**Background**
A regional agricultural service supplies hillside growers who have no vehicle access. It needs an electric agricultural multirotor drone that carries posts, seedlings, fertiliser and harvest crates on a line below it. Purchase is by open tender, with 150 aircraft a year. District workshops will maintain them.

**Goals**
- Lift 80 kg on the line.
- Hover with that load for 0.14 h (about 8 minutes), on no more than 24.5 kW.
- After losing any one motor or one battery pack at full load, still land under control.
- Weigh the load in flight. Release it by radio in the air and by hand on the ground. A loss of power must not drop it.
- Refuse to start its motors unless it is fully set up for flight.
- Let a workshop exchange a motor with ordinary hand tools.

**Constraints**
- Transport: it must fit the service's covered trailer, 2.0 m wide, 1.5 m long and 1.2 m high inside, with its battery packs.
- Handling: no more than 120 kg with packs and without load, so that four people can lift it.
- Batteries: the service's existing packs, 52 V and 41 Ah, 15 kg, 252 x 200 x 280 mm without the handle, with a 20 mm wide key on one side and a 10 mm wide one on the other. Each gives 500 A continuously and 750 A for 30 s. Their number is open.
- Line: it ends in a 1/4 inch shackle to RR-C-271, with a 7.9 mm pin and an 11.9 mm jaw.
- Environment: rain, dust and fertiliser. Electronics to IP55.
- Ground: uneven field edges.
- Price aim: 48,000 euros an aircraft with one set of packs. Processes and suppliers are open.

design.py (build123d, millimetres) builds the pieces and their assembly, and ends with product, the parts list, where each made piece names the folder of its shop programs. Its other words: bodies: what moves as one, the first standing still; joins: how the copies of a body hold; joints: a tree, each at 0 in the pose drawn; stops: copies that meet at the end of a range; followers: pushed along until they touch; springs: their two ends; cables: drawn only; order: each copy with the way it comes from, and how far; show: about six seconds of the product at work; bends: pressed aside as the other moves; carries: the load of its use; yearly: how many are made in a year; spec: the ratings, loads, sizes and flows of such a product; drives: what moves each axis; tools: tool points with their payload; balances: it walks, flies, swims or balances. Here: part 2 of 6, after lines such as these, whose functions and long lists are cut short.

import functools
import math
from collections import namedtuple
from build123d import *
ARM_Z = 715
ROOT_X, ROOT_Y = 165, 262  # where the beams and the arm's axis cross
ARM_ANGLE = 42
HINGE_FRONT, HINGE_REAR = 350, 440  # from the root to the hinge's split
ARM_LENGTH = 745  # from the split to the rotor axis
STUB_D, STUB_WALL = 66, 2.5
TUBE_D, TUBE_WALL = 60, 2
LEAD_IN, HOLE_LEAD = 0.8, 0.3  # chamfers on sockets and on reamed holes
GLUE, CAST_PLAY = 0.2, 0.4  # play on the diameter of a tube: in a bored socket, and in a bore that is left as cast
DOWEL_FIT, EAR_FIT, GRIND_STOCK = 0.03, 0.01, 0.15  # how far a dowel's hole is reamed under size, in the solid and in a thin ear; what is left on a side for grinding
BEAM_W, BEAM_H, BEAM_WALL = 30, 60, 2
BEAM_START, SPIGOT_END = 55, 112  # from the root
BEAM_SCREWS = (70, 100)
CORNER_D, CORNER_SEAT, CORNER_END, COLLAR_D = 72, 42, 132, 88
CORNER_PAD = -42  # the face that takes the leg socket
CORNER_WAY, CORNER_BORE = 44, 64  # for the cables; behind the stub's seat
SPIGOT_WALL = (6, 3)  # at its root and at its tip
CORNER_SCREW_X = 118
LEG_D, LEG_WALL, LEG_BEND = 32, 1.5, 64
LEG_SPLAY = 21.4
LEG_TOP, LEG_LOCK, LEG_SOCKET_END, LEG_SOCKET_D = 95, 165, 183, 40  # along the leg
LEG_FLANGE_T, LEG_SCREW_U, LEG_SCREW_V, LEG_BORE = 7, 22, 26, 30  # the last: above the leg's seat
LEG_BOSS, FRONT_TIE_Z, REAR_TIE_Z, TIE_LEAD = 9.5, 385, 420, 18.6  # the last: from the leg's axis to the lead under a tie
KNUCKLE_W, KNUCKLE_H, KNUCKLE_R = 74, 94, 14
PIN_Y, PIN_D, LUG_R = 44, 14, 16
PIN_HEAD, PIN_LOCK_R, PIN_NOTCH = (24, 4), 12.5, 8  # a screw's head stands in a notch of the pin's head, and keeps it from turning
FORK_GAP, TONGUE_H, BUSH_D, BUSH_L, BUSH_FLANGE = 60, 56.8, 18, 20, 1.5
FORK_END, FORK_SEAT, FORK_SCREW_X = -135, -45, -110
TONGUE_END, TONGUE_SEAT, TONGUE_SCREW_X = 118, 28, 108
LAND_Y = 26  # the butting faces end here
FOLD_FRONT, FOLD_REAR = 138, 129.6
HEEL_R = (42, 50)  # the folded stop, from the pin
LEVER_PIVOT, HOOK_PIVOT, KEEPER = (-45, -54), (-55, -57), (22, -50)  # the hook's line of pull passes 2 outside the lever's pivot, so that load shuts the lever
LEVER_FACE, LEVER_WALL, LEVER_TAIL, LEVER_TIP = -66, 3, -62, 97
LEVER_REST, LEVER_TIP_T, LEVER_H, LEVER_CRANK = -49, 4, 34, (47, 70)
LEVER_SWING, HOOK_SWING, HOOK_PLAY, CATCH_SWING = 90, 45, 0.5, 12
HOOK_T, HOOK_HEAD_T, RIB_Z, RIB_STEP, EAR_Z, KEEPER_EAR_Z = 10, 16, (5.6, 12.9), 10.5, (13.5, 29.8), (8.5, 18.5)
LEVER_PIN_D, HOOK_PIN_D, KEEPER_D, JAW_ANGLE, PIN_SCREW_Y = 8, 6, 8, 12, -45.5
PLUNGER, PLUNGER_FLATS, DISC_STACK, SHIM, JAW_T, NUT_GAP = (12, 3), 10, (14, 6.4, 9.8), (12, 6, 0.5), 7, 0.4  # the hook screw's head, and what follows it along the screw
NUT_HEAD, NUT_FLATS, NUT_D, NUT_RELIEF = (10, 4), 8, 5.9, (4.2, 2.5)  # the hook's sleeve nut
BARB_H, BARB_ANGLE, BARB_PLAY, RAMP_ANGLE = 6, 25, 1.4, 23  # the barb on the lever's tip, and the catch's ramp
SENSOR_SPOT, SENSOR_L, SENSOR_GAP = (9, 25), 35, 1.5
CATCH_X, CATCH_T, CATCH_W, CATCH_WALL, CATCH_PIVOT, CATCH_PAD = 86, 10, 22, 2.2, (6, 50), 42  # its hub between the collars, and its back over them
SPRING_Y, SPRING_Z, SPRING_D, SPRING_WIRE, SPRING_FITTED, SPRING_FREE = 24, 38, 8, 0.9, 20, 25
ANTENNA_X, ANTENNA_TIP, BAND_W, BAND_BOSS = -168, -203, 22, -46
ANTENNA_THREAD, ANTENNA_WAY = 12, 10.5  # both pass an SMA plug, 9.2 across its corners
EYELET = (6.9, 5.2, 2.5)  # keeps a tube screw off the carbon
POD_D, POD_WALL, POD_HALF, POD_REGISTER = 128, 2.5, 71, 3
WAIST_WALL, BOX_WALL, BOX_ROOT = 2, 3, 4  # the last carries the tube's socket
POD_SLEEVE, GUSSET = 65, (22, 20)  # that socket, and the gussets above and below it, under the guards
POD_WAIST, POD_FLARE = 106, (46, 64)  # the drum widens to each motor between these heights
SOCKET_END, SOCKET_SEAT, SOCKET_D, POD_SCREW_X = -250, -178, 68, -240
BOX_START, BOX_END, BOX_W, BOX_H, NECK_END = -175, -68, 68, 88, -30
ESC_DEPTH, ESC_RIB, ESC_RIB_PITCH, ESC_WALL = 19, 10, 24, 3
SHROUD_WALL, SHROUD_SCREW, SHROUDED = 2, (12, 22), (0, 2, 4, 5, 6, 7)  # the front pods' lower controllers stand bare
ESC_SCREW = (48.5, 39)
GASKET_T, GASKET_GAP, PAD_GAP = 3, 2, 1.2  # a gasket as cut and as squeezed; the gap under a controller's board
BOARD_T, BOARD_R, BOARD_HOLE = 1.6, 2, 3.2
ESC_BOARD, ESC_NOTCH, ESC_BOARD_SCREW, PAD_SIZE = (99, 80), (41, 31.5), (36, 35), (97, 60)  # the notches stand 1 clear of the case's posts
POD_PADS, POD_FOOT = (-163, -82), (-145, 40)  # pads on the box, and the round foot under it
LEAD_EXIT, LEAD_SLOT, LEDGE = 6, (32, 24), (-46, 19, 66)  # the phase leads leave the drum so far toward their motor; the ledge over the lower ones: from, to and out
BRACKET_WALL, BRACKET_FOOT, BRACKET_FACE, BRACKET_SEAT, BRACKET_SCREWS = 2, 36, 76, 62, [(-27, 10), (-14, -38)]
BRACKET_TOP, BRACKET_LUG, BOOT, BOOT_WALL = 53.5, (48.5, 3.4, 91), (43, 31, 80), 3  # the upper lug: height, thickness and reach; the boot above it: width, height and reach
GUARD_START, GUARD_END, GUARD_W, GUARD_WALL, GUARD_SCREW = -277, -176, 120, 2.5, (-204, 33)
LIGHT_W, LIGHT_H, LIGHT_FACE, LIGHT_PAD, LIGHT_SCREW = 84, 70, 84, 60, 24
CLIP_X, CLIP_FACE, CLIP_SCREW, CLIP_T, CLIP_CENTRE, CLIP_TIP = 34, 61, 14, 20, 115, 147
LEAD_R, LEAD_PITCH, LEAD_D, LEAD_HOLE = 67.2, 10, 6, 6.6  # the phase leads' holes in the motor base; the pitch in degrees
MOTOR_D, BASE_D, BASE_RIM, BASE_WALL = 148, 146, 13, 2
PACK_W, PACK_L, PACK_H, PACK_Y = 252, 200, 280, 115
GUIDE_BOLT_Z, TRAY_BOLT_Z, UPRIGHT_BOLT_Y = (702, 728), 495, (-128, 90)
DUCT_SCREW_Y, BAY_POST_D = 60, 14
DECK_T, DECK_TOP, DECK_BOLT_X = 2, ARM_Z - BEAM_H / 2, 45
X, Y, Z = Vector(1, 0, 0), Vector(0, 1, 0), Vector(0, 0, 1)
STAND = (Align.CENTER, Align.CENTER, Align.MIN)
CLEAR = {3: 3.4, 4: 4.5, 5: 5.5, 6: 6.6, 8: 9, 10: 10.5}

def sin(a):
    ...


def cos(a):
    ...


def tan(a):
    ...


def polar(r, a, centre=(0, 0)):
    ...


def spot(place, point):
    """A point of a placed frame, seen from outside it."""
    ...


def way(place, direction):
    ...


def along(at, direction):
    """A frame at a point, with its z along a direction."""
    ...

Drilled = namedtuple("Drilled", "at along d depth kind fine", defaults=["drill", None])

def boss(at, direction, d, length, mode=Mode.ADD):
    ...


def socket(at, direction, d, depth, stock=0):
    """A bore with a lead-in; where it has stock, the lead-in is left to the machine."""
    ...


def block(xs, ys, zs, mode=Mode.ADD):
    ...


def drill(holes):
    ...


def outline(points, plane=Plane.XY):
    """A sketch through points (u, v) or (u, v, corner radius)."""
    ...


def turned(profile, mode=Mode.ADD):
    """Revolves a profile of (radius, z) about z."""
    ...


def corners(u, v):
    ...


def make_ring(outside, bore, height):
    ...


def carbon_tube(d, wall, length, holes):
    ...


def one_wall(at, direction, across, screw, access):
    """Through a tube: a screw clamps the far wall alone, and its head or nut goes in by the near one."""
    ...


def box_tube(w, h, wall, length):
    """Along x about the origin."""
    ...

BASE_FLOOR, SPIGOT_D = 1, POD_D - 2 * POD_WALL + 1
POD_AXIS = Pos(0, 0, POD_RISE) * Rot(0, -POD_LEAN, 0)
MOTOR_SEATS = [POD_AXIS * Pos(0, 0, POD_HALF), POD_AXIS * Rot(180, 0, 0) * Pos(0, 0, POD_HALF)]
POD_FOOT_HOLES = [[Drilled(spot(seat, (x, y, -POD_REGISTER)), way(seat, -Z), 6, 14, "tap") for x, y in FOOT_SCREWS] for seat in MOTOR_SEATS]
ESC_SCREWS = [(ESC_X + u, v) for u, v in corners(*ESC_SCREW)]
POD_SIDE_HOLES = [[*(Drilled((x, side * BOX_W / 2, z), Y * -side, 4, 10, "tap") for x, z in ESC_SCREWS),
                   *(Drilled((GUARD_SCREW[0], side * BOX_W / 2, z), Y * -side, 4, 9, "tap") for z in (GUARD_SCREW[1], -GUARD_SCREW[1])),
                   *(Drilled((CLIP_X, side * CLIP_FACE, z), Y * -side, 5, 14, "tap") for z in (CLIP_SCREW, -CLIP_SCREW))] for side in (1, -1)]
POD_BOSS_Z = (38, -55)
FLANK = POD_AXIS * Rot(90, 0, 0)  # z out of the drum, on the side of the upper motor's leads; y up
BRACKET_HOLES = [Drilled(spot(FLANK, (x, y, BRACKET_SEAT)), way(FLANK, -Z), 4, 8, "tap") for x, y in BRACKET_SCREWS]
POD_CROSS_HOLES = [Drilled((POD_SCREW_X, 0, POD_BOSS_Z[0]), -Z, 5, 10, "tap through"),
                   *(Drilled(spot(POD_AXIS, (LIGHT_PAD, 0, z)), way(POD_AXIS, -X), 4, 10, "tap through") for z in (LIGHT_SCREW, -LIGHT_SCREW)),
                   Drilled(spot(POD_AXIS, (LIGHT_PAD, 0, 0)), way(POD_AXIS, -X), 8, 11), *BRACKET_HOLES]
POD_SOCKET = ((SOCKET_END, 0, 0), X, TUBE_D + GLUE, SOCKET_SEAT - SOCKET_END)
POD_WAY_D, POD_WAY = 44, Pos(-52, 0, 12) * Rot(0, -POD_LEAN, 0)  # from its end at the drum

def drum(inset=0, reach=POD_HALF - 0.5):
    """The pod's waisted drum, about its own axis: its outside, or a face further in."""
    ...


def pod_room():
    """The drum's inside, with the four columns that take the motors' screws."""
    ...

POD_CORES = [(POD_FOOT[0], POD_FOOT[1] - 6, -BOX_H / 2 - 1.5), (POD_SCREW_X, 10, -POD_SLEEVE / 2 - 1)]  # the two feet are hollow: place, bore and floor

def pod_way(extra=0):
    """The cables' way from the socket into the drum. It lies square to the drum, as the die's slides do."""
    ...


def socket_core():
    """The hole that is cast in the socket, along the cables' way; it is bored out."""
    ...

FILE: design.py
def make_pod(stock=0):
    s, axis = stock, way(POD_AXIS, Z)
    with BuildPart() as part:
        add(POD_AXIS * drum())
        with Locations(POD_AXIS):
            with Locations((LIGHT_PAD - 6, 0, 0)):
                Box(12 + 2 * s, 12, LIGHT_H - 6)
            with Locations((CLIP_X - 1, 0, 0)):
                Box(3.5, 2 * CLIP_FACE, 2 * POD_HALF - 8)
        for z in (CLIP_SCREW, -CLIP_SCREW):
            boss((CLIP_X, -CLIP_FACE, z), Y, 11, 2 * CLIP_FACE)
        for hole in BRACKET_HOLES:
            boss(hole.at, hole.along, 9, 22)
        start, end, reach = LEDGE
        roof = LEAD_SLOT[1] / 2 - LEAD_EXIT
        extrude(outline([(start, roof), (end - 3, roof), (end - 3, roof - 12), (end, roof - 12), (end, roof + 3.5, 5), (start, roof + 3.5)], Plane(FLANK)), -reach, dir=way(FLANK, Z))
        for x in POD_PADS:
            boss((x, 0, BOX_H / 2 - 1), Z, 11, 6)
        # The open box that the two controllers close
        block((BOX_START, BOX_END), (-BOX_W / 2 - s, BOX_W / 2 + s), (-BOX_H / 2, BOX_H / 2))
        for sign in (1, -1):  # the neck: two flanges, a web and the cables' tube
            block((BOX_END, NECK_END), (1 - BOX_W / 2, BOX_W / 2 - 1), (sign * (BOX_H / 2 - 4), sign * BOX_H / 2))
        block((BOX_END, NECK_END), (-1.5, 1.5), (-BOX_H / 2, BOX_H / 2))
        boss(spot(POD_WAY, (10, 0, 0)), way(POD_WAY, -X), POD_WAY_D + 6, 28)
        boss((SOCKET_END, 0, 0), X, POD_SLEEVE, BOX_START - SOCKET_END)
        gusset = [(BOX_START, BOX_H / 2 - BOX_WALL), (BOX_START - GUSSET[0], POD_SLEEVE / 2 - 3)]
        extrude(outline(gusset + [(x, -z) for x, z in reversed(gusset)], Plane.XZ), GUSSET[1] / 2, both=True)
        boss((POD_SCREW_X, 0, 0), Z, 16, POD_BOSS_Z[0])
        for x, bore, floor in POD_CORES:
            boss((x, 0, floor + 3), -axis, bore + 6, floor + 3 - POD_BOSS_Z[1])
        for z in (GUARD_SCREW[1], -GUARD_SCREW[1]):
            boss((GUARD_SCREW[0], -BOX_W / 2 - s, z), Y, 10, BOX_W + 2 * s)
        for side in (1, -1):
            with BuildSketch(Plane.XZ.offset(side * 1.5)):
                with Locations((BOX_END - BOX_WALL, 0)):
                    RectangleRounded(BOX_END - BOX_START - BOX_WALL - BOX_ROOT, BOX_H - 2 * BOX_WALL, 3, align=(Align.MAX, Align.CENTER))
                with Locations(ESC_SCREWS):
                    Circle(6, mode=Mode.SUBTRACT)
            extrude(amount=side * 40, mode=Mode.SUBTRACT)
            with BuildSketch(Plane(FLANK).offset(side * 44)), Locations((0, side * LEAD_EXIT)):  # the phase leads' slot
                RectangleRounded(*LEAD_SLOT, 6)
            extrude(amount=side * 30, mode=Mode.SUBTRACT)
        add(pod_room(), mode=Mode.SUBTRACT)
        add([pod_way(), socket_core()], mode=Mode.SUBTRACT)
        for x, bore, floor in POD_CORES:
            boss((x, 0, floor), -axis, bore, 30, Mode.SUBTRACT)
        for seat in MOTOR_SEATS:
            boss(spot(seat, (0, 0, s - POD_REGISTER)), way(seat, Z), POD_D - 2 * POD_WALL if s else SPIGOT_D, 10, Mode.SUBTRACT)
        if not stock:
            socket(*POD_SOCKET)
            drill([*sum(POD_FOOT_HOLES + POD_SIDE_HOLES, []), *POD_CROSS_HOLES])
    return part.part


# The bracket and the boot lie in the flank's frame. They cover the upper motor's leads, and let its cooling air in.
def blister(points, face, r, inset=0):
    """It stands on the drum's flank, with draft and a round edge."""
    with BuildPart() as part:
        with BuildSketch(Plane.XY.offset(BRACKET_FOOT - 4)):
            add(outline(points))
            if inset:
                offset(amount=-inset)
        extrude(amount=face - inset - BRACKET_FOOT + 4, taper=3.5)
        fillet(part.edges().group_by(Axis.Z)[-1], r - inset)
    return part.part


def flank_room(play=0.3):
    """What the drum and the motor's base take."""
    with BuildPart() as part:
        add(Rot(-90, 0, 0) * drum(-play, POD_HALF))
        revolve(outline([(0, POD_HALF - 7), (BASE_D / 2 + 0.05, POD_HALF - play), (BASE_D / 2 + 0.05, 100), (0, 100)]), Axis.Y)
        block((-100, 100), (-100, 100), (-100, BRACKET_FOOT))
    return part.part


def bracket_body(inset=0):
    with BuildPart() as part:
        add(blister([(-41, -19, 7), (21, -19, 18), (21, BRACKET_TOP, 7), (-21, BRACKET_TOP, 7), (-21, 27, 6), (-41, 27, 8)], BRACKET_FACE, 3.5, inset))
        add(blister([(-41, -51, 10), (18, -51, 10), (18, -25, 10), (-41, -25, 10)], BRACKET_FACE - 2, 6, inset))
        add(blister([(-34, -38, 7), (8, -38, 7), (8, -8, 7), (-34, -8, 7)], BRACKET_FACE - 12, 3.5, inset))
        if not inset:
            fillet(part.edges().filter_by(Edge.is_interior), 1.5)
    return part.part


def bracket_wells():
    """The screws' wells, and the two air inlets."""
    with BuildPart() as part:
        for x, y in BRACKET_SCREWS:
            with Locations((x, y, BRACKET_SEAT + BRACKET_WALL)):
                Cone(4.2, 4.6, 20, align=STAND)
            boss((x, y, BRACKET_SEAT), Z, CLEAR[4], BRACKET_WALL)
        with BuildSketch(Plane.XY.offset(BRACKET_FACE - BRACKET_WALL)):
            with Locations((2, 12)):
                Circle(6)
            with Locations((-2, -8)):
                SlotOverall(26, 5)
        extrude(amount=BRACKET_WALL)
    return part.part


def lead_gate():
    """The leads' way through the bracket's upper wall."""
    with BuildPart() as part:
        extrude(outline([(-17.5, 0), (17.5, 0), (15, BRACKET_FACE - 4.5, 2), (-15, BRACKET_FACE - 4.5, 2)], Plane.XZ.offset(-BRACKET_TOP)), 8, both=True)
    return part.part


def make_lead_bracket():
    y, t, reach = BRACKET_LUG
    with BuildPart() as part:
        extrude(outline([(-34, BRACKET_FOOT), (-31, reach, 3), (-20, reach, 6), (10, BRACKET_FACE - 3), (10, BRACKET_FOOT)], Plane.XZ.offset(-y)), t, both=True)
        extrude(outline([(y - t / 2, BRACKET_FOOT), (y + t / 2, BRACKET_FOOT), (y + 0.3 * t, reach + 1), (y - 0.3 * t, reach + 1)], Plane.YZ), 50, both=True, mode=Mode.INTERSECT)
        add(bracket_body())
        add(bracket_body(BRACKET_WALL), mode=Mode.SUBTRACT)
        for (x, v), face in zip(BRACKET_SCREWS, (BRACKET_FACE, BRACKET_FACE - 2)):
            with Locations((x, v, BRACKET_SEAT)):
                Cone(5.9, 6.3, face - BRACKET_SEAT - 1, align=STAND)
        add([bracket_wells(), lead_gate(), flank_room()], mode=Mode.SUBTRACT)
    return part.part


def boot_body(inset=0):
    """A hood, open toward the bracket."""
    (w, h, face), y = BOOT, BRACKET_TOP + 0.5
    with BuildPart() as part:
        add(blister([(-w / 2, y - 15, 9), (w / 2, y - 15, 9), (w / 2, y + h, 17), (-w / 2, y + h, 17)], face, 6, inset))
        extrude(outline([(y - 3, 0), (y + 2, face + 1), (0, face + 1), (0, 0)], Plane.YZ), w, both=True, mode=Mode.SUBTRACT)
    return part.part


def make_lead_boot():
    with BuildPart() as part:
        add(boot_body())
        add([boot_body(BOOT_WALL), flank_room()], mode=Mode.SUBTRACT)
    return part.part


# A controller's frame has z pointing away from the pod, from the case's rim.
ESC_L, ESC_FLOOR = BOX_END - BOX_START, ESC_DEPTH - ESC_WALL
ESC_HOLES = [*(Drilled((x, y, -GASKET_GAP), Z, CLEAR[4], ESC_DEPTH) for x, y in corners(*ESC_SCREW)),
             *(Drilled((x, y, ESC_FLOOR - PAD_GAP), Z, 3, 5.5, "tap") for x, y in corners(*ESC_BOARD_SCREW))]
SHROUD_RIM, SHROUD_TOP, SHROUD_SEAT = ESC_DEPTH + 0.3, ESC_DEPTH + ESC_RIB + SHROUD_WALL, ESC_DEPTH + ESC_RIB - 2.5
SHROUD_HOLE = Drilled((*SHROUD_SCREW, SHROUD_SEAT), -Z, 3, 5.5, "tap")
ESC_SCREW_SEAT, ESC_FOOT_D = 14, 7  # four feet take the screws' load, and set the gasket's squeeze


def esc_opening():
    with BuildSketch() as sketch:
        RectangleRounded(ESC_L - 2 * ESC_WALL, BOX_H - 2 * ESC_WALL, 2)
        with Locations(corners(ESC_L / 2, BOX_H / 2)):
            RectangleRounded(23, 23, 4, mode=Mode.SUBTRACT)
    return sketch.sketch


def make_controller_case(stock=0):
    with BuildPart() as part:
        with BuildSketch():
            RectangleRounded(ESC_L, BOX_H, 3)
        extrude(amount=ESC_DEPTH)
        with BuildPart():
            with BuildSketch(Plane.XY.offset(ESC_DEPTH)), GridLocations(ESC_RIB_PITCH, 0, 4, 1):
                Rectangle(8.5, BOX_H - 2)
            extrude(amount=ESC_RIB, taper=12)
            extrude(outline(both_sides([(BOX_H / 2 - 1, ESC_DEPTH), (BOX_H / 2 - 1.5, ESC_DEPTH + 3), (BOX_H / 2 - 8, ESC_DEPTH + ESC_RIB)]), Plane.YZ), ESC_L, both=True, mode=Mode.INTERSECT)
            boss((*SHROUD_SCREW, ESC_DEPTH), Z, 8, ESC_RIB)
            boss(SHROUD_HOLE.at, Z, 13, ESC_RIB, Mode.SUBTRACT)
        extrude(esc_opening(), ESC_FLOOR, mode=Mode.SUBTRACT)
        for x, y in corners(*ESC_BOARD_SCREW):
            boss((x, y, ESC_FLOOR), -Z, 7, PAD_GAP)
        for x, y in corners(*ESC_SCREW):
            boss((x, y, 0), -Z, ESC_FOOT_D, GASKET_GAP + stock)
            with Locations((x + math.copysign(3, x), y + math.copysign(3, y), ESC_SCREW_SEAT)):
                Box(14, 14, 20, align=STAND, mode=Mode.SUBTRACT)
        if not stock:
            drill([*ESC_HOLES, SHROUD_HOLE])
    return part.part


def shroud_body(inset=0):
    with BuildPart() as part:
        with BuildSketch(Plane.XY.offset(SHROUD_RIM)):
            RectangleRounded(ESC_L - 2 * inset, BOX_H + 2 - 2 * inset, 10 - inset)
        extrude(amount=SHROUD_TOP - inset - SHROUD_RIM, taper=4)
        fillet(part.edges().group_by(Axis.Z)[-1], 8 - inset)
    return part.part


def shroud_ways():
    """Open above and below, so that the rotors blow through between the ribs."""
    half, low = 1.5 * ESC_RIB_PITCH + 6, ESC_DEPTH - 1
    with BuildPart() as part:
        extrude(outline(both_sides([(half + 1, low), (half, low + 6.5, 2)]), Plane.XZ), BOX_H, both=True)
    return part.part


def shroud_well():
    with BuildPart() as part:
        with Locations((*SHROUD_SCREW, SHROUD_SEAT + 1.5)):
            Cone(3.2, 4, SHROUD_TOP - SHROUD_SEAT - 1.5, align=STAND)
        boss(SHROUD_HOLE.at, Z, CLEAR[3], 1.5)
    return part.part


def make_controller_shroud():
    """A smooth cover that lies on the case's ribs."""
    with BuildPart() as part:
        add(shroud_body())
        add([shroud_body(SHROUD_WALL), shroud_ways()], mode=Mode.SUBTRACT)
        with Locations(SHROUD_HOLE.at):
            Cone(4.6, 5.4, SHROUD_TOP - SHROUD_SEAT - 1, align=STAND)
        add(shroud_well(), mode=Mode.SUBTRACT)
    return part.part


def gasket_outline():
    with BuildSketch() as sketch:
        RectangleRounded(ESC_L, BOX_H, 3)
        add(esc_opening(), mode=Mode.SUBTRACT)
        with Locations(corners(*ESC_SCREW)):
            Circle(ESC_FOOT_D / 2 + 0.05, mode=Mode.SUBTRACT)
    return sketch.sketch


def make_controller_gasket():
    with BuildPart() as part:
        extrude(gasket_outline(), GASKET_T)
    return part.part


def make_thermal_pad():
    """Liquid gap filler. The board is screwed down into it while it is wet, and it cures to both faces, so that it needs no pressure and doesn't bow the board."""
    with BuildPart() as part:
        with BuildSketch():
            RectangleRounded(*PAD_SIZE, 3)
        extrude(amount=PAD_GAP)
    return part.part


def board_outline(size, notch=None):
    w, h = size[0] / 2, size[1] / 2
    quarter = [(w, notch[1]), notch, (notch[0], h)] if notch else [(w, h)]
    return outline([(sx * u, sy * v, BOARD_R) for sx, sy in corners(1, 1) for u, v in quarter[::sx * sy]])


def bare_board(sketch, screws):
    with BuildPart() as part:
        extrude(sketch, BOARD_T, dir=Z)
        with Locations(screws):
            Hole(BOARD_HOLE / 2)
    return part.part


def make_controller_board():
    return bare_board(board_outline(ESC_BOARD, ESC_NOTCH), corners(*ESC_BOARD_SCREW))


GUARD_SEAT, GUARD_LEAN = BOX_W / 2 + GUARD_WALL, 3


def guard_body(inset=0):
    """One of two like halves, from the split at z = 0. Its two ends lean, as the mould shuts on them."""
    start, top, h, lean = GUARD_START + inset, GUARD_W / 2 - inset, BOX_H / 2 - inset, tan(GUARD_LEAN)
    bevel = 12 - 0.6 * inset
    with BuildPart() as part:
        extrude(outline([(start, 0), (start + (top - bevel) * lean, top - bevel, 7 - inset), (start + top * lean + bevel, top, 7 - inset), (GUARD_END - top * lean, top), (GUARD_END, 0)], Plane.XZ), BOX_H, both=True)
        extrude(outline(both_sides([(h, 0), (h - 2 * top * tan(1), 2 * top)]), Plane.YZ), GUARD_START - 5, dir=X, mode=Mode.INTERSECT)
        fillet([e for e in part.edges() if abs(e.center().Y) > h - 2 and e.center().Z > 1 and e.center().X < GUARD_END - 8], 4 - inset)
    return part.part


def guard_bosses():
    with BuildPart() as part:
        for y in (GUARD_SCREW[1], -GUARD_SCREW[1]):
            with Locations((GUARD_SCREW[0], y, BOX_W / 2)):
                Cone(5.8, 6.3, (GUARD_W - BOX_W) / 2 - 1, align=STAND)
    return part.part


def guard_windows():
    """What is open in the face: the screws' wells and the perforation."""
    with BuildPart() as part:
        for y in (GUARD_SCREW[1], -GUARD_SCREW[1]):
            with Locations((GUARD_SCREW[0], y, GUARD_SEAT)):
                Cone(4, 4.5, GUARD_W / 2 - GUARD_SEAT, align=STAND)
            boss((GUARD_SCREW[0], y, BOX_W / 2), Z, CLEAR[4], GUARD_WALL)
        for x in (-188, -204, -220, -236):
            for y in (-32, -16, 0, 16, 32):
                if x != GUARD_SCREW[0] or abs(y) < 30:
                    boss((x, y, GUARD_W / 2 - GUARD_WALL), Z, 5.5, GUARD_WALL)
    return part.part


def guard_notches():
    """What is open at the split: the tube's way and the screw boss's."""
    with BuildPart() as part:
        boss((GUARD_START - 2, 0, 0), X, TUBE_D + 2, 9)
        boss((POD_SCREW_X, -BOX_H, 0), Y, 20, 2 * BOX_H)
    return part.part


def make_guard():
    with BuildPart() as part:
        add(guard_body())
        add(guard_body(GUARD_WALL), mode=Mode.SUBTRACT)
        add(guard_bosses())
        add(guard_windows(), mode=Mode.SUBTRACT)
        add(guard_notches(), mode=Mode.SUBTRACT)
    return part.part

def make_position_light():
    with BuildPart() as part:
        boss((0, 0, -LIGHT_H / 2), Z, 2 * LIGHT_FACE, LIGHT_H)
        with BuildSketch(Plane.YZ.offset(40)):
            RectangleRounded(LIGHT_W, LIGHT_H, 5)
        extrude(amount=60, mode=Mode.INTERSECT)
        boss((0, 0, -LIGHT_H), Z, POD_WAIST + 0.6, 2 * LIGHT_H, Mode.SUBTRACT)
        block((0, LIGHT_PAD), (-6.5, 6.5), (2.5 - LIGHT_H / 2, LIGHT_H / 2 - 2.5), Mode.SUBTRACT)
        for z in (LIGHT_SCREW, -LIGHT_SCREW):
            boss((LIGHT_PAD, 0, z), X, CLEAR[4], 10, Mode.SUBTRACT)
            boss((LIGHT_PAD + 8, 0, z), X, 8.5, 20, Mode.SUBTRACT)
    return part.part


CLIP_PAD, CLIP_PAD_X, CLIP_PAD_Y = (10, 3), CLIP_CENTRE - CLIP_FACE + 15, TUBE_D / 2 + 1.5


def make_stow_clip():
    """Its U, open along x, takes the folded front arm, which snaps in behind a rubber pad on each jaw."""
    r, tip, centre = TUBE_D / 2, CLIP_TIP - CLIP_FACE, CLIP_CENTRE - CLIP_FACE
    with BuildPart() as part:
        with BuildSketch():
            add(outline([(0, -45), (8, -45, 3), (30, -37, 20), (tip, -37, 2), (tip, 37, 2), (30, 37, 20), (8, 45, 3), (0, 45)]))
            with Locations((centre + 40, 0)):
                SlotCenterToCenter(80, 2 * r + 1, mode=Mode.SUBTRACT)
            add(outline([(tip - 8, r), (tip + 1, r + 4), (tip + 1, -r - 4), (tip - 8, -r)]), mode=Mode.SUBTRACT)
        extrude(amount=CLIP_T)
        for y in (CLIP_SCREW, -CLIP_SCREW):
            boss((0, y, CLIP_T / 2), X, CLEAR[5], 40, Mode.SUBTRACT)
            boss((10, y, CLIP_T / 2), X, 10, 40, Mode.SUBTRACT)
        boss((CLIP_PAD_X, -CLIP_PAD_Y, CLIP_T / 2), Y, CLIP_PAD[0] + 0.4, 2 * CLIP_PAD_Y, Mode.SUBTRACT)
    return part.part


# ---- Hinge
PIN = (0, PIN_Y)
HEEL_ANGLE = (180 - FOLD_FRONT) / 2
SLOT_END, SLOT_FLOOR, WAY_Y, WAY_W, WALL_END = -38, 27, 23, 55, (6, 22)
KNUCKLE_WALL = 4  # above and below the way, and behind its pockets
SLEEVE_BOSS = 3.5  # how far a tube screw's boss stands off its sleeve


def knuckle_section(x):
    with BuildSketch(Plane.YZ.offset(x)) as sketch:
        RectangleRounded(KNUCKLE_W, KNUCKLE_H, KNUCKLE_R)
    return sketch.sketch


def knuckle_way(x):
    with BuildSketch(Plane.YZ.offset(x)) as sketch:
        with Locations((WAY_Y, 0)):
            RectangleRounded(WAY_W, KNUCKLE_H - 2 * KNUCKLE_WALL, 9, align=(Align.MAX, Align.CENTER))
    return sketch.sketch


def way_pockets(sleeve, rib, tip):
    """Above and below the tube's sleeve the way runs on to the block's back wall, on either side of a rib."""
    with BuildSketch(Plane.YZ) as sketch:
        add(Plane.YZ.to_local_coords(knuckle_way(0)))
        Circle(sleeve / 2, mode=Mode.SUBTRACT)
        fillet([v for v in sketch.vertices() if abs(math.hypot(v.X, v.Y) - sleeve / 2) < 0.01], tip)
        Rectangle(rib, KNUCKLE_H, mode=Mode.SUBTRACT)
    return sketch.sketch


def wall_end(sign):
    """The wall between the leads and the pin is cut back and rounded, as the leads bend over it when the arm folds."""
    r = (SLOT_FLOOR - WAY_Y) / 2
    with BuildSketch(Plane.XY.offset(-WALL_END[1])) as sketch:
        add(outline([(sign * x, y) for x, y in [(-2, WAY_Y - 1), (WALL_END[0], WAY_Y - 1), (WALL_END[0], SLOT_FLOOR), (-2, SLOT_FLOOR)]]))
        with Locations((sign * WALL_END[0], WAY_Y + r)):
            Circle(r, mode=Mode.SUBTRACT)
    return Solid.extrude(sketch.sketch.face(), Z * 2 * WALL_END[1])


def lug_outline(sign, z):
    """The eye round the pin, and the heel that ends the fold."""
    heel = [polar(r, HEEL_ANGLE, PIN) for r in HEEL_R]
    with BuildSketch(Plane.XY.offset(z)) as sketch:
        add(outline([(sign * x, y) for x, y in [(1, 20), (1, PIN_Y + LUG_R - 0.1), (34, 54), *heel, (56 if sign < 0 else 50, 36), (50, 20)]]))
        with Locations(PIN):
            Circle(LUG_R)
    return sketch.sketch


def ear(centre, r, zs):
    with BuildSketch(Plane.XY.offset(min(zs))) as sketch:
        with Locations(centre):
            Circle(r)
            Rectangle(2 * r, -centre[1] - KNUCKLE_W / 2 + 2, align=(Align.CENTER, Align.MIN))
    extrude(sketch.sketch, abs(zs[1] - zs[0]))


def butting_land(sign, stock):
    with BuildPart() as part:
        extrude(knuckle_section(sign), -sign * (1 + stock))
        block((-5, 5), (LAND_Y, 50), (-50, 50), Mode.SUBTRACT)
    return part.part


FORK_HOLES = [Drilled((*PIN, KNUCKLE_H / 2), -Z, PIN_D, KNUCKLE_H + 1, "ream"), Drilled((*LEVER_PIVOT, EAR_Z[1]), -Z, LEVER_PIN_D - EAR_FIT, 2 * EAR_Z[1] + 1, "ream")]
PIN_SCREWS = [Drilled((LEVER_PIVOT[0], PIN_SCREW_Y, sign * EAR_Z[1]), Z * -sign, 4, 9, "tap") for sign in (1, -1)]  # their washers keep the lever's pins in
PIN_LOCKS = [Drilled((-PIN_LOCK_R, PIN_Y, sign * KNUCKLE_H / 2), Z * -sign, 4, 11, "tap") for sign in (1, -1)]  # whichever is on top keys the hinge pin
FORK_SOCKET = ((FORK_END, 0, 0), X, STUB_D + GLUE, FORK_SEAT - FORK_END)
FORK_BACK, TONGUE_BACK, FORK_MOUTH = -58, 50, 71  # where each block ends; the fork's sleeve tapers to the last
FORK_SCREW = Drilled((FORK_SCREW_X, KNUCKLE_W / 2 + SLEEVE_BOSS, 0), -Y, 5, 10, "tap through")


def make_fork_knuckle(stock=0):
    s, r = stock, KNUCKLE_W / 2 - 0.2
    with BuildPart() as part:
        extrude(knuckle_section(-1), FORK_BACK + 1)
        add(butting_land(-1, s))
        extrude(lug_outline(-1, -KNUCKLE_H / 2), KNUCKLE_H)
        with Locations(along((FORK_END, 0, 0), X)):
            Cone(FORK_MOUTH / 2, r, FORK_BACK - FORK_END, align=STAND)
        extrude(outline([(-57, 47), (-66, 47), (FORK_END + 4, FORK_MOUTH / 2 - 1), (FORK_END + 4, 1 - FORK_MOUTH / 2), (-66, -47), (-57, -47)], Plane.XZ), 5, both=True)
        boss(FORK_SCREW.at, -Y, 13, 8)
        for sign in (1, -1):
            ear(LEVER_PIVOT, 8, (sign * EAR_Z[0], sign * EAR_Z[1]))
        extrude(outline([(SLOT_END + s, FORK_GAP / 2 - s, 6.5), (SLOT_END + s, s - FORK_GAP / 2, 6.5), (20, s - FORK_GAP / 2), (20, FORK_GAP / 2 - s)], Plane.XZ.offset(-SLOT_FLOOR)), -50, mode=Mode.SUBTRACT)
        extrude(knuckle_way(5), FORK_SEAT, mode=Mode.SUBTRACT)
        extrude(way_pockets(2 * r, 10, 2), FORK_BACK + KNUCKLE_WALL, dir=X, mode=Mode.SUBTRACT)
        add(wall_end(-1), mode=Mode.SUBTRACT)
        socket(*FORK_SOCKET, s)
        boss((FORK_SEAT - 2, 0, 0), X, 46, 10, Mode.SUBTRACT)
        if not stock:
            drill([*FORK_HOLES, FORK_SCREW, *PIN_SCREWS, *PIN_LOCKS])
    return part.part


TONGUE_HOLES = [Drilled((*PIN, TONGUE_H / 2), -Z, BUSH_D, TONGUE_H + 1, "ream"), Drilled((*KEEPER, KEEPER_EAR_Z[1]), -Z, KEEPER_D, 2 * KEEPER_EAR_Z[1] + 1, "ream")]
SENSOR_HOLE = Drilled((SENSOR_SPOT[0], -KNUCKLE_W / 2, SENSOR_SPOT[1]), Y, 8, 6, "tap through", 1)
TONGUE_SOCKET = ((TONGUE_END, 0, 0), -X, TUBE_D + GLUE, TONGUE_END - TONGUE_SEAT)
TONGUE_SCREW = Drilled((TONGUE_SCREW_X, SOCKET_D / 2 + SLEEVE_BOSS, 0), -Y, 5, 10, "tap through")
COLLAR_R, COLLAR_X = 46, [CATCH_X - CATCH_T / 2 - 5.5, CATCH_X + CATCH_T / 2 + 0.5]
CATCH_HOLES = [*(Drilled((COLLAR_X[1] + 5, CATCH_PIVOT[0], sign * CATCH_PIVOT[1]), -X, 4 - DOWEL_FIT, 22, "ream") for sign in (1, -1)),
               *(Drilled((CATCH_X, SPRING_Y, sign * CATCH_PAD), Z * -sign, SPRING_D + 0.5, CATCH_PAD - SPRING_Z, "flat") for sign in (1, -1))]


def make_tongue_knuckle(stock=0):
    """It is alike above and below, so that one casting serves left and right."""
    s = stock
    with BuildPart() as part:
        extrude(knuckle_section(1), TONGUE_BACK - 1)
        add(butting_land(1, s))
        block((-2, 24), (SLOT_FLOOR, 60), (-50, 50), Mode.SUBTRACT)
        extrude(lug_outline(1, 0.8 - TONGUE_H / 2), TONGUE_H - 1.6)
        boss((*PIN, -TONGUE_H / 2 - s), Z, 2 * LUG_R - 2, TONGUE_H + 2 * s)
        block((-20, 30), (SLOT_FLOOR, 70), (BUSH_L - TONGUE_H / 2, TONGUE_H / 2 - BUSH_L), Mode.SUBTRACT)
        boss((49, 0, 0), X, SOCKET_D, TONGUE_END - 49)
        for x in COLLAR_X:
            with BuildSketch(Plane.YZ.offset(x)):
                Circle(COLLAR_R)
                with Locations([(CATCH_PIVOT[0], sign * (CATCH_PIVOT[1] - 8)) for sign in (1, -1)]):
                    SlotCenterToCenter(16, 12, rotation=90)
                with Locations((LEVER_REST + 10, 0)):
                    Rectangle(20, 40)
            extrude(amount=5)
        block((COLLAR_X[0] + 5, COLLAR_X[1]), (-14, 31), (-CATCH_PAD, CATCH_PAD))
        boss(TONGUE_SCREW.at, -Y, 13, 8)
        for sign in (1, -1):
            ear(KEEPER, 8.5, (sign * KEEPER_EAR_Z[0], sign * KEEPER_EAR_Z[1]))
        extrude(knuckle_way(-5), TONGUE_SEAT, mode=Mode.SUBTRACT)
        extrude(way_pockets(SOCKET_D, 3, 3), TONGUE_BACK - KNUCKLE_WALL, dir=X, mode=Mode.SUBTRACT)
        add(wall_end(1), mode=Mode.SUBTRACT)
        socket(*TONGUE_SOCKET, s)
        boss((TONGUE_SEAT + 2, 0, 0), -X, 46, 10, Mode.SUBTRACT)
        if not stock:
            drill([*TONGUE_HOLES, TONGUE_SCREW, SENSOR_HOLE, *CATCH_HOLES])
    return part.part


PIN_L = KNUCKLE_H + 0.5  # the cap seats on the pin, and doesn't pinch the fork
PIN_PROFILE = [(PIN_D / 2 - 0.7, -PIN_L), (PIN_D / 2 - 0.015, 1.2 - PIN_L), (PIN_D / 2 - 0.015, 0), (PIN_HEAD[0] / 2, 0), (PIN_HEAD[0] / 2, PIN_HEAD[1])]
PIN_THREAD = Drilled((0, 0, -PIN_L), Z, 8, 16, "tap")
PIN_CAP = (22, CLEAR[8], 3)


def make_hinge_pin():
    with BuildPart() as part:
        turned([(0, -PIN_L), *PIN_PROFILE, (0, PIN_HEAD[1])])
        with BuildSketch(), Locations((-PIN_LOCK_R - 5, 0)):
            SlotCenterToCenter(10, PIN_NOTCH)
        extrude(amount=PIN_HEAD[1], mode=Mode.SUBTRACT)
        drill([PIN_THREAD])
    return part.part


def make_pin_cap():
    return make_ring(*PIN_CAP)


BUSH_BORE = PIN_D + 0.07  # it closes by 0.04 when the bush is pressed in
BUSH_PROFILE = [(BUSH_D / 2 - 0.5, 0.5 - BUSH_L), (BUSH_D / 2 + 0.025, 1.5 - BUSH_L), (BUSH_D / 2 + 0.025, 0), (12.5, 0), (12.5, BUSH_FLANGE)]


def make_hinge_bush():
    with BuildPart() as part:
        turned([(BUSH_BORE / 2, 0.5 - BUSH_L), *BUSH_PROFILE, (BUSH_BORE / 2, BUSH_FLANGE)])
    return part.part


LEVER_BACK, BARB_FOOT = LEVER_FACE + LEVER_WALL, (LEVER_REST - LEVER_TIP_T, LEVER_H - BARB_H)
LEVER_HOLES = [Drilled((*LEVER_PIVOT, RIB_Z[1]), -Z, LEVER_PIN_D + 0.1, 2 * RIB_Z[1] + 1, "ream"), Drilled((*HOOK_PIVOT, RIB_STEP), -Z, HOOK_PIN_D, 2 * RIB_STEP + 1, "ream")]


def make_latch_lever(stock=0):
    """A flat cover over the joint; its square tail is the open stop, and the catch hooks behind a barb on either edge of its tip."""
    (tip, foot), (bend, flat) = BARB_FOOT, LEVER_CRANK
    with BuildPart() as part:
        extrude(outline([(LEVER_TAIL, LEVER_FACE), (bend, LEVER_FACE, 8), (flat, tip, 8), (LEVER_TIP, tip), (LEVER_TIP, LEVER_REST), (flat, LEVER_REST, 8), (bend - 1, LEVER_BACK, 5), (LEVER_TAIL, LEVER_BACK)]), 40, both=True)
        for sign in (1, -1):
            extrude(outline([(-30, LEVER_BACK), (-18, -55), (flat - 3, -52), (bend, LEVER_BACK - 1), (-30, LEVER_BACK - 1)], Plane.XY.offset(sign * 31)), sign * 3)
            extrude(outline([(LEVER_TAIL, LEVER_BACK), (LEVER_TAIL, -54), (-56, -46.5, 4), (-38, -46.5, 8), (8, LEVER_BACK)], Plane.XY.offset(sign * RIB_Z[0])), sign * (RIB_Z[1] - RIB_Z[0]))
            block((LEVER_TAIL, HOOK_PIVOT[0] + 4.8), (LEVER_BACK, -40), (sign * RIB_STEP, sign * RIB_Z[1]), Mode.SUBTRACT)  # for the hook pin's head and clip
            barb = [(tip + 1, foot), (tip, foot), (tip - BARB_H * tan(BARB_ANGLE), LEVER_H), (tip + 1, LEVER_H)]
            extrude(outline([(y, sign * z) for y, z in barb], Plane.YZ.offset(CATCH_X - CATCH_T / 2 - 2)), CATCH_T + 4, dir=X)
        extrude(outline([(LEVER_TAIL, -30), (LEVER_TAIL + 10, -40), (36, -40), (60, -LEVER_H), (LEVER_TIP, -LEVER_H, 4), (LEVER_TIP, LEVER_H, 4), (60, LEVER_H), (36, 40), (LEVER_TAIL + 10, 40), (LEVER_TAIL, 30)], Plane.XZ), 80, mode=Mode.INTERSECT)
        if not stock:
            drill(LEVER_HOLES)
    return part.part


# The hook pulls through the flat, hardened head of its screw, which stands on six disc springs; a sleeve nut, tight on the screw, slides in the slanted jaw. With the shank it makes a vee, into which the pull draws the keeper.
# A shim sets the pull to 3.1 kN, that of full thrust. The loop gives 1 mm for 2.7 kN, so that dead centre, 0.24 further, brings 3.8 kN. The nut's head holds the springs when the latch is open
JAW, HOOK_EYE, HOOK_STEP, HOOK_NECK = Pos(*KEEPER) * Rot(0, 0, JAW_ANGLE), 6.2, 1.6, KEEPER[0] - 12
PLUNGER_AXIS = JAW * Plane((KEEPER_D / 2 + PLUNGER[1], 0, 0), x_dir=Z, z_dir=X).location  # from under the screw's head
JAW_FACE = KEEPER_D / 2 + PLUNGER[1] + DISC_STACK[2] + SHIM[2]
NUT_SEAT = DISC_STACK[2] + SHIM[2] + JAW_T + NUT_GAP
HOOK_LAND = -PLUNGER_FLATS / 2 - 0.2  # a flat of the screw's head lies on it, and keeps screw and nut from turning
PLUNGER_L = 9.5  # it ends inside the springs, so that both go in from the side
PLUNGER_PROFILE = [(1.5, PLUNGER_L), (2, PLUNGER_L - 0.5), (2, 0), (PLUNGER[0] / 2, 0), (PLUNGER[0] / 2, -PLUNGER[1])]
PLUNGER_THREAD, NUT_THREAD = Drilled((0, 0, PLUNGER_L), -Z, 4, PLUNGER_L - 1.5), Drilled((0, 0, NUT_RELIEF[1]), Z, 4, PLUNGER_L - 1, "tap")
NUT_PROFILE = [(NUT_D / 2 - 0.3, 0), (NUT_D / 2, 0.3), (NUT_D / 2, NUT_SEAT), (NUT_HEAD[0] / 2, NUT_SEAT), (NUT_HEAD[0] / 2, NUT_SEAT + NUT_HEAD[1])]
HOOK_HOLES = [Drilled((*HOOK_PIVOT, HOOK_T / 2), -Z, HOOK_PIN_D + 0.1, HOOK_T + 1, "ream"), Drilled(spot(JAW, (JAW_FACE + JAW_T, 0, 0)), way(JAW, -X), NUT_D + 0.1, JAW_T + 1, "ream")]
COIL_D, COIL_WIRE, COIL_LEG, COIL_Z = 8.4, 0.8, 14, (HOOK_STEP + 0.2, HOOK_T / 2)
COIL_TIPS = [(HOOK_PIVOT[0] + COIL_LEG, LEVER_BACK + COIL_WIRE / 2, COIL_Z[0] + COIL_WIRE / 2), (HOOK_PIVOT[0] + COIL_LEG, HOOK_PIVOT[1] + (COIL_D - COIL_WIRE) / 2, COIL_Z[1] - COIL_WIRE / 2)]


def coil_room():
    """The step in the hook's eye; the spring's leg bears on its wall."""
    wall = COIL_D / 2
    return outline([(HOOK_PIVOT[0] + u, HOOK_PIVOT[1] + v) for u, v in [(-9, -9), (COIL_LEG + 2, -9), (COIL_LEG + 2, wall), (6, wall), (6, 9), (-9, 9)]], Plane.XY.offset(HOOK_STEP))


def make_latch_hook(stock=0):
    """Its tail meets the lever's back when it has swung in, so that the opening lever lifts it off the keeper."""
    (bx, by), (kx, ky), back, r, room = HOOK_PIVOT, KEEPER, JAW_FACE + JAW_T, KEEPER_D / 2, -DISC_STACK[0] / 2 - 0.4
    tail, end = (LEVER_BACK - by + HOOK_EYE * sin(HOOK_SWING)) / cos(HOOK_SWING), kx + 23
    heel, crest, lip, throat, cradle, land, toe = (tuple(spot(JAW, point))[:2] for point in
                                                   ((back, -12), (back, 6), (JAW_FACE, 6), (JAW_FACE, room - 0.5), (r + 1.8, room - 0.2), (r + 1.6, HOOK_LAND), (r - 1.2, HOOK_LAND)))
    side = outline([(bx - HOOK_EYE, by + tail), (bx - 2.4, by - 5.4), (end, LEVER_BACK + (end - bx) * tan(HOOK_PLAY)), heel, (*crest, 2), (*lip, 0.5), (*throat, 2), (*cradle, 1), (*land, 0.3), toe, (kx + 1, ky - r),
                    (kx - 14, ky - r, 20), (bx + 18, by + HOOK_EYE, 20), (bx - HOOK_EYE, by + HOOK_EYE, HOOK_EYE - 0.1)])
    half = [(LEVER_TAIL - 1, HOOK_T / 2), (HOOK_NECK, HOOK_T / 2), (HOOK_NECK + 8, HOOK_HEAD_T / 2), (kx + 40, HOOK_HEAD_T / 2)]
    with BuildPart() as part:
        extrude(side, HOOK_HEAD_T, both=True)
        extrude(outline(half + [(x, -z) for x, z in reversed(half)], Plane.XZ), 80, mode=Mode.INTERSECT)
        extrude(coil_room(), HOOK_T, dir=Z, mode=Mode.SUBTRACT)
        if not stock:
            drill(HOOK_HOLES)
    return part.part


def spanner_flats(across, zs):
    for sign in (1, -1):
        block((-across, across), (sign * across / 2, sign * across), zs, Mode.SUBTRACT)


def make_hook_screw():
    with BuildPart() as part:
        turned([(0, PLUNGER_L), *PLUNGER_PROFILE, (0, -PLUNGER[1])])
        spanner_flats(PLUNGER_FLATS, (-PLUNGER[1], 0))
    return part.part


def make_hook_nut():
    with BuildPart() as part:
        turned([(0, 0), *NUT_PROFILE, (0, NUT_SEAT + NUT_HEAD[1])])
        spanner_flats(NUT_FLATS, (NUT_SEAT, NUT_SEAT + NUT_HEAD[1]))
        boss((0, 0, 0), Z, *NUT_RELIEF, Mode.SUBTRACT)
        drill([NUT_THREAD])
    return part.part


def make_hook_spring():
    """It swings the hook in, on to the keeper."""
    mean = (COIL_D - COIL_WIRE) / 2
    with BuildPart() as part:
        add(make_ring(COIL_D, COIL_D - 2 * COIL_WIRE, COIL_Z[1] - COIL_Z[0]).moved(Pos(*HOOK_PIVOT, COIL_Z[0])))
        for tip, a in zip(COIL_TIPS, (-97, 90)):
            start = Vector(*polar(mean, a, HOOK_PIVOT), tip[2])
            boss(start, Vector(tip) - start, COIL_WIRE - 0.02, (Vector(tip) - start).length)
    return part.part


def make_lock_sensor():
    """It sees the lever's back only when the arm is out and the lever is shut."""
    with BuildPart() as part:
        turned([(0, 0), (3.5, 0), (4, -0.5), (4, -SENSOR_L), (0, -SENSOR_L)])
    return part.part


# The catch lies in its own x and y, which are the hinge's y and z.
CATCH_BORES = [Drilled((*CATCH_PIVOT, CATCH_T), -Z, 4.1, CATCH_T + 1, "ream"), Drilled((SPRING_Y, 46, CATCH_T / 2), Y, SPRING_D + 1, SPRING_Z + SPRING_FITTED - 46, "flat")]
CATCH_BACK = [(63, 31, 2), (54, 33, 8), (32, 66, 24), (-4, 76, 40), (-42, 66, 40), (-65, 49, 14)]  # from the thumb's pad to the nose
COLLAR_OPEN = tuple(spot(Pos(*CATCH_PIVOT) * Rot(0, 0, CATCH_SWING), -Vector(CATCH_PIVOT)))[:2]  # the collars' centre, seen from the open catch
CATCH_POCKET = [(-43, 20), (-43, 61, 2), (-14, 69.5, 2), (-14, 20)]  # its bow is hollow from below


def catch_outline():
    """The closing lever lifts it by its ramp; a pull on the lever draws its undercut nose further shut."""
    nose = (BARB_FOOT[0] - BARB_PLAY, BARB_FOOT[1])
    ramp, throat = polar(19, 180 - RAMP_ANGLE, nose), polar(12, 90 + BARB_ANGLE, nose)
    heel = polar(math.hypot(9, 6.27), -34.9, CATCH_PIVOT)  # meets the collar when the catch is open
    return outline([*CATCH_BACK, (*ramp, 1.5), (*nose, 0.4), (*throat, 2), (-32, 53, 20), (-17, 50, 3), (-11, CATCH_PAD), (-7, CATCH_PAD), (-3, 43.6), heel, (19, 49.5, 2), (34, 49.5, 6), (51, 26, 6), (62, 24.5, 2)])


def catch_pocket():
    with BuildPart() as part:
        extrude(outline(CATCH_POCKET, Plane.XY.offset(CATCH_T / 2)), CATCH_W / 2 - CATCH_WALL, both=True)
    return part.part


def make_safety_catch(stock=0):
    side = (CATCH_W - CATCH_T) / 2
    with BuildPart() as part:
        extrude(Pos(0, 0, -side) * catch_outline(), CATCH_W, dir=Z)
        for z, sign in ((0, -1), (CATCH_T, 1)):  # room for the collars and their lugs, shut and open
            for centre, r in (((0, 0), COLLAR_R + 1), (COLLAR_OPEN, COLLAR_R + 1), (CATCH_PIVOT, 8.5)):
                boss((*centre, z), Z * sign, 2 * r, side, Mode.SUBTRACT)
        add(catch_pocket(), mode=Mode.SUBTRACT)
        if not stock:
            drill(CATCH_BORES)
    return part.part


def make_catch_spring():
    return make_ring(SPRING_D, SPRING_D - 2 * SPRING_WIRE, SPRING_FITTED)


BAND_HOLE = Drilled((0, 0, BAND_BOSS), Z, ANTENNA_THREAD, 15, "tap through")
BAND_SOCKET = ((-BAND_W / 2, 0, 0), X, STUB_D + GLUE, BAND_W + 1)


def make_antenna_band(stock=0):
    with BuildPart() as part:
        boss((-BAND_W / 2, 0, 0), X, STUB_D + 5.4, BAND_W)
        with Locations((0, 0, BAND_BOSS)):
            Cone(9, 10.5, 14, align=STAND)
        socket(*BAND_SOCKET, stock)
        if not stock:
            drill([BAND_HOLE])
    return part.part


def make_rod_antenna():
    length = BAND_BOSS - ANTENNA_TIP
    with BuildPart() as part:
        turned([(0, 11), (ANTENNA_THREAD / 2, 11), (ANTENNA_THREAD / 2, 0), (8.5, 0), (8.5, -26), (7, -28), (7, -34), (8.5, -36), (8.5, -62), (6.5, -68), (6.5, -length, 3), (0, -length)])
    return part.part


EYELET_HOLE = EYELET[0] + 0.1


def stub(hinge):
    length = hinge + FORK_SEAT - CORNER_SEAT
    return carbon_tube(STUB_D, STUB_WALL, length, [Drilled((CORNER_SCREW_X - CORNER_SEAT, 0, STUB_D / 2), -Z, EYELET_HOLE, 5),
                                                   Drilled((hinge + FORK_SCREW_X - CORNER_SEAT, STUB_D / 2, 0), -Y, EYELET_HOLE, STUB_D + 1),
                                                   Drilled((hinge + ANTENNA_X - CORNER_SEAT, 0, -STUB_D / 2), Z, ANTENNA_WAY, 5)])


def make_front_stub():
    return stub(HINGE_FRONT)


def make_rear_stub():
    return stub(HINGE_REAR)


GRIP_X, GRIP_T, GROMMET_T, GRIP_LEAD, GRIP_SQUEEZE, SLIT = -124.5, 5, 3, 9, 0.3, 0.25  # the grip's place along the pod's way
POWER_D, CAN_D, LIGHT_LEAD_D, COAX_D = 7, 4.5, 3, 2.5
PHASE_SPOTS, LIGHT_LEAD_SPOT = [(11, v) for v in (-9, 9, 0)], (0, -4.5)  # across the pod's way
POWER_ROW, POWER_PITCH, CAN_SPOT, COAX_SPOT = 5, 7.6, (-5, 4), (-5, -8)  # across the stub, toward the hinge pin and upward
GRIP_LEADS = [*((u, v, POWER_D) for u, v in corners(GRIP_LEAD, GRIP_LEAD)), (0, -GRIP_LEAD - 1, CAN_D), (0, GRIP_LEAD + 1, LIGHT_LEAD_D)]


def plug_outline(bore, leads):
    """A rubber disc that is tight in a bore, and on the leads (u, v, d) that it seals and holds. It is slit to each hole, and goes on over leads that have their plugs; the bore presses the slits shut."""
    with BuildSketch() as sketch:
        Circle(bore / 2 + GRIP_SQUEEZE)
        for u, v, d in leads:
            with Locations(Location((u, v), math.degrees(math.atan2(v, u)))):
                Circle((d - GRIP_SQUEEZE) / 2, mode=Mode.SUBTRACT)
                Rectangle(bore, SLIT, align=(Align.MIN, Align.CENTER), mode=Mode.SUBTRACT)
    return sketch.sketch


def grip_outline():
    return plug_outline(POD_WAY_D, GRIP_LEADS)


def phase_grommet_outline():
    return plug_outline(POD_WAY_D, [*((side * u, v, LEAD_D) for u, v in PHASE_SPOTS for side in (1, -1)), (*LIGHT_LEAD_SPOT, LIGHT_LEAD_D)])


def corner_grommet_outline():
    with BuildSketch() as sketch:
        add(plug_outline(CORNER_WAY, [(*CAN_SPOT, CAN_D), (*COAX_SPOT, COAX_D), (POWER_ROW, 0, COAX_D)]))
        with Locations((POWER_ROW, 0)):
            SlotCenterToCenter(3 * POWER_PITCH, POWER_D - GRIP_SQUEEZE, rotation=90, mode=Mode.SUBTRACT)
    return sketch.sketch


def flat_piece(sketch, t):
    with BuildPart() as part:
        extrude(sketch, t, dir=Z)
    return part.part


def make_cable_grip():
    return flat_piece(grip_outline(), GRIP_T)


def make_phase_grommet():
    return flat_piece(phase_grommet_outline(), GROMMET_T)


def make_corner_grommet():
    return flat_piece(corner_grommet_outline(), GROMMET_T)


def make_arm_tube():
    return carbon_tube(TUBE_D, TUBE_WALL, ARM_LENGTH + SOCKET_SEAT - TONGUE_SEAT, [Drilled((TONGUE_SCREW_X - TONGUE_SEAT, TUBE_D / 2, 0), -Y, EYELET_HOLE, TUBE_D + 1),
                                                                                   Drilled((ARM_LENGTH + POD_SCREW_X - TONGUE_SEAT, 0, TUBE_D / 2), -Z, EYELET_HOLE, 5)])


# ---- Frame. A corner lies in its arm's frame; this is the rear right one, and the front left.
BEAM_WAYS = [(-90 - ARM_ANGLE, -1), (180 - ARM_ANGLE, 1)]  # side beam, cross beam: direction, and the side that faces in
LEG_WAY = Vector(sin(LEG_SPLAY), 0, -cos(LEG_SPLAY))
LEG_SCREWS = [(u - CORNER_PAD * tan(LEG_SPLAY), v) for u, v in corners(LEG_SCREW_U, LEG_SCREW_V)]
# The spigots are left as cast. The screws draw the beam against one side; epoxy fills the play on the other three
SPIGOT_W, SPIGOT_H, SPIGOT_SIDE = BEAM_W - 2 * BEAM_WALL - 0.8, BEAM_H - 2 * BEAM_WALL - 0.8, BEAM_W / 2 - BEAM_WALL - 0.05
CORNER_SOCKET = ((CORNER_END, 0, 0), -X, STUB_D + GLUE, CORNER_END - CORNER_SEAT)
CORNER_LEG_HOLES = [Drilled(spot(Rot(0, 0, 45 - ARM_ANGLE), (u, v, CORNER_PAD)), Z, 6, 13, "tap") for u, v in LEG_SCREWS]
CORNER_CROSS_HOLES = [*(Drilled(spot(Rot(0, 0, a), (s, -inner * SPIGOT_SIDE, 0)), way(Rot(0, 0, a), Y * inner), 6, 13, "tap") for a, inner in BEAM_WAYS for s in BEAM_SCREWS),
                      Drilled((CORNER_SCREW_X, 0, COLLAR_D / 2 - 3), -Z, 5, 10, "tap through")]


def beam_spigot():
    with BuildPart() as part:
        with BuildSketch(Plane.YZ):
            RectangleRounded(SPIGOT_W, SPIGOT_H, 1)
        extrude(amount=SPIGOT_END)
        chamfer(part.edges().group_by(Axis.X)[-1], LEAD_IN)
    return part.part


def spigot_pockets():
    """They widen toward the tip, where the beam has taken over the bending. The web between them takes the screws, and is open in between."""
    root, tip = (SPIGOT_W / 2 - wall for wall in SPIGOT_WALL)
    with BuildPart() as part:
        extrude(outline([(BEAM_START + 1, root, 2), (SPIGOT_END - 3, tip, 2), (SPIGOT_END - 3, -tip, 2), (BEAM_START + 1, -root, 2)]), BEAM_H / 2, both=True)
        for s, length in zip(BEAM_SCREWS, (-20, 20)):
            block((s + length, s - math.copysign(6, length)), (-BEAM_W, BEAM_W), (-6, 6), Mode.SUBTRACT)
    return part.part

@functools.cache
def make_right_corner(stock=0):
    s = stock
    with BuildPart() as part:
        for a, inner in BEAM_WAYS:
            with Locations(Rot(0, 0, a)):
                Box(BEAM_START, BEAM_W, BEAM_H, align=(Align.MIN, Align.CENTER, Align.CENTER))
                add(beam_spigot().moved(Pos(0, inner * (SPIGOT_W / 2 - SPIGOT_SIDE), 0)))
            add(Rot(0, 0, a) * Pos(0, inner * (SPIGOT_W / 2 - SPIGOT_SIDE), 0) * spigot_pockets(), mode=Mode.SUBTRACT)
        revolve(outline([(-26, 0), (-26, CORNER_D / 2, 6), (104, CORNER_D / 2), (106, COLLAR_D / 2), (111, COLLAR_D / 2), (112, COLLAR_D / 2 - 5), (124, COLLAR_D / 2 - 5),
                         (125, COLLAR_D / 2), (CORNER_END - 1.5, COLLAR_D / 2), (CORNER_END, COLLAR_D / 2 - 2), (CORNER_END, 0)]), Axis.X)
        boss((CORNER_SCREW_X, 0, COLLAR_D / 2 - 3), -Z, 11, 8)
        for hole in CORNER_LEG_HOLES:
            boss(hole.at - Z * s, Z, 13, 36)
        socket(*CORNER_SOCKET, s)
        boss((CORNER_END, 0, 0), -X, CORNER_BORE, CORNER_END + 20, Mode.SUBTRACT)
        boss((0, 0, 0), -X, CORNER_WAY, 90, Mode.SUBTRACT)
        if not stock:
            drill([*CORNER_LEG_HOLES, *CORNER_CROSS_HOLES])
    return part.part


def make_left_corner(stock=0):
    with BuildPart() as part:
        add(make_right_corner(stock))
        mirror(about=Plane.XZ, mode=Mode.REPLACE)
    return part.part


# A beam lies along x; -y faces out.
SIDE_BEAM_L, CROSS_BEAM_L = 2 * (ROOT_Y - BEAM_START), 2 * (ROOT_X - BEAM_START)


def beam_end_holes(root):
    return [Drilled((sign * (root - s), -BEAM_W / 2, 0), Y, CLEAR[6], 4) for sign in (1, -1) for s in BEAM_SCREWS]


SLEEVE, SLEEVE_SPOTS = (14, 7, BEAM_W - BEAM_WALL), [(x, z - ARM_Z) for x in (PACK_Y, -PACK_Y) for z in GUIDE_BOLT_Z]
SIDE_BEAM_HOLES = [*beam_end_holes(ROOT_Y), *(hole for x, z in SLEEVE_SPOTS for hole in one_wall((x, -BEAM_W / 2, z), Y, BEAM_W, 6, SLEEVE[0] + 0.5)),
                   *(Drilled((x, 0, -BEAM_H / 2), Z, 3.3, 4) for x in (DUCT_SCREW_Y, -DUCT_SCREW_Y))]
CROSS_BEAM_HOLES = [*beam_end_holes(ROOT_X), *(hole for x in (DECK_BOLT_X, -DECK_BOLT_X) for hole in one_wall((x, 0, BEAM_H / 2), -Z, BEAM_H, 6, 11))]


def make_side_beam():
    with BuildPart() as part:
        box_tube(BEAM_W, BEAM_H, BEAM_WALL, SIDE_BEAM_L)
        drill(SIDE_BEAM_HOLES)
    return part.part


def make_cross_beam():
    with BuildPart() as part:
        box_tube(BEAM_W, BEAM_H, BEAM_WALL, CROSS_BEAM_L)
        drill(CROSS_BEAM_HOLES)
    return part.part


def make_beam_sleeve():
    """It keeps the bolts that carry the bay from crushing the beam."""
    return make_ring(*SLEEVE)


DUCT, DUCT_L, DUCT_LIP, DUCT_LID_T = (25, 15, 2), 380, (0.8, 1.2), 1.5
DUCT_HOLES = [Drilled((x, 0, 0), Z, 4.5, 3) for x in (DUCT_SCREW_Y, -DUCT_SCREW_Y)]


def both_sides(half):
    return half + [(-u, *rest) for u, *rest in reversed(half)]


def duct_section():
    (w, h, t), (lip, deep) = DUCT, DUCT_LIP
    return both_sides([(w / 2, 0), (w / 2, h), (w / 2 - t - lip, h), (w / 2 - t - lip, h - deep), (w / 2 - t, h - deep), (w / 2 - t, t)])


def duct_lid_section():
    """Its barbs snap 0.5 behind the duct's lips."""
    (w, h, t), (lip, deep) = DUCT, DUCT_LIP
    leg, catch = w / 2 - t - lip - 0.1, h - deep - 0.1
    return both_sides([(w / 2, h + DUCT_LID_T), (w / 2, h), (leg, h), (leg, catch), (leg + 0.6, catch), (leg - 0.2, catch - 2.5), (leg - 1.2, catch - 2.5), (leg - 1.2, h)])


def make_cable_duct():
    with BuildPart() as part:
        extrude(outline(duct_section(), Plane.YZ), DUCT_L / 2, both=True)
        drill(DUCT_HOLES)
    return part.part


def make_duct_lid():
    with BuildPart() as part:
        extrude(outline(duct_lid_section(), Plane.YZ), DUCT_L / 2, both=True)
    return part.part


# ---- Landing gear
LEG_SLOPE = tan(LEG_SPLAY) * cos(45)


def leg_point(z, sx=1, sy=-1):
    run = (ARM_Z - z) * LEG_SLOPE
    return Vector(sx * (ROOT_X + run), sy * (ROOT_Y + run), z)


LEG_FLANGE_HOLES = [Drilled((u, v, CORNER_PAD), -Z, CLEAR[6], LEG_FLANGE_T + 1) for u, v in LEG_SCREWS]
LEG_LOCKS = [Drilled(LEG_WAY * LEG_LOCK + Y * sign * (LEG_SOCKET_D / 2 + LEG_BOSS), Y * -sign, 5, 16, "tap through") for sign in (1, -1)]


def make_leg_socket(stock=0):
    """About the arm's root, x down the diagonal."""
    with BuildPart() as part:
        boss(LEG_WAY * 30, LEG_WAY, LEG_SOCKET_D, LEG_SOCKET_END - 30)
        boss(LEG_WAY * (LEG_SOCKET_END - 6), LEG_WAY, LEG_SOCKET_D + 3, 6)
        extrude(outline([(-13, CORNER_PAD - 1), (46, CORNER_PAD - 1), (60, -110), (24, -110)], Plane.XZ), 2, both=True)
        block((-60, 60), (-60, 60), (CORNER_PAD - 1, 0), Mode.SUBTRACT)
        with BuildSketch(Plane.XY.offset(CORNER_PAD + stock)), Locations((-CORNER_PAD * tan(LEG_SPLAY), 0)):
            RectangleRounded(2 * LEG_SCREW_U + 16, 2 * LEG_SCREW_V + 16, 8)
        extrude(amount=-LEG_FLANGE_T - stock)
        for hole in LEG_LOCKS:
            boss(hole.at, hole.along, 13, LEG_BOSS + 4)
        socket(LEG_WAY * LEG_SOCKET_END, -LEG_WAY, LEG_D + CAST_PLAY, LEG_SOCKET_END - LEG_TOP)
        boss(LEG_WAY * 20, LEG_WAY, LEG_BORE, 100, Mode.SUBTRACT)
        if not stock:
            drill([*LEG_FLANGE_HOLES, *LEG_LOCKS])
    return part.part
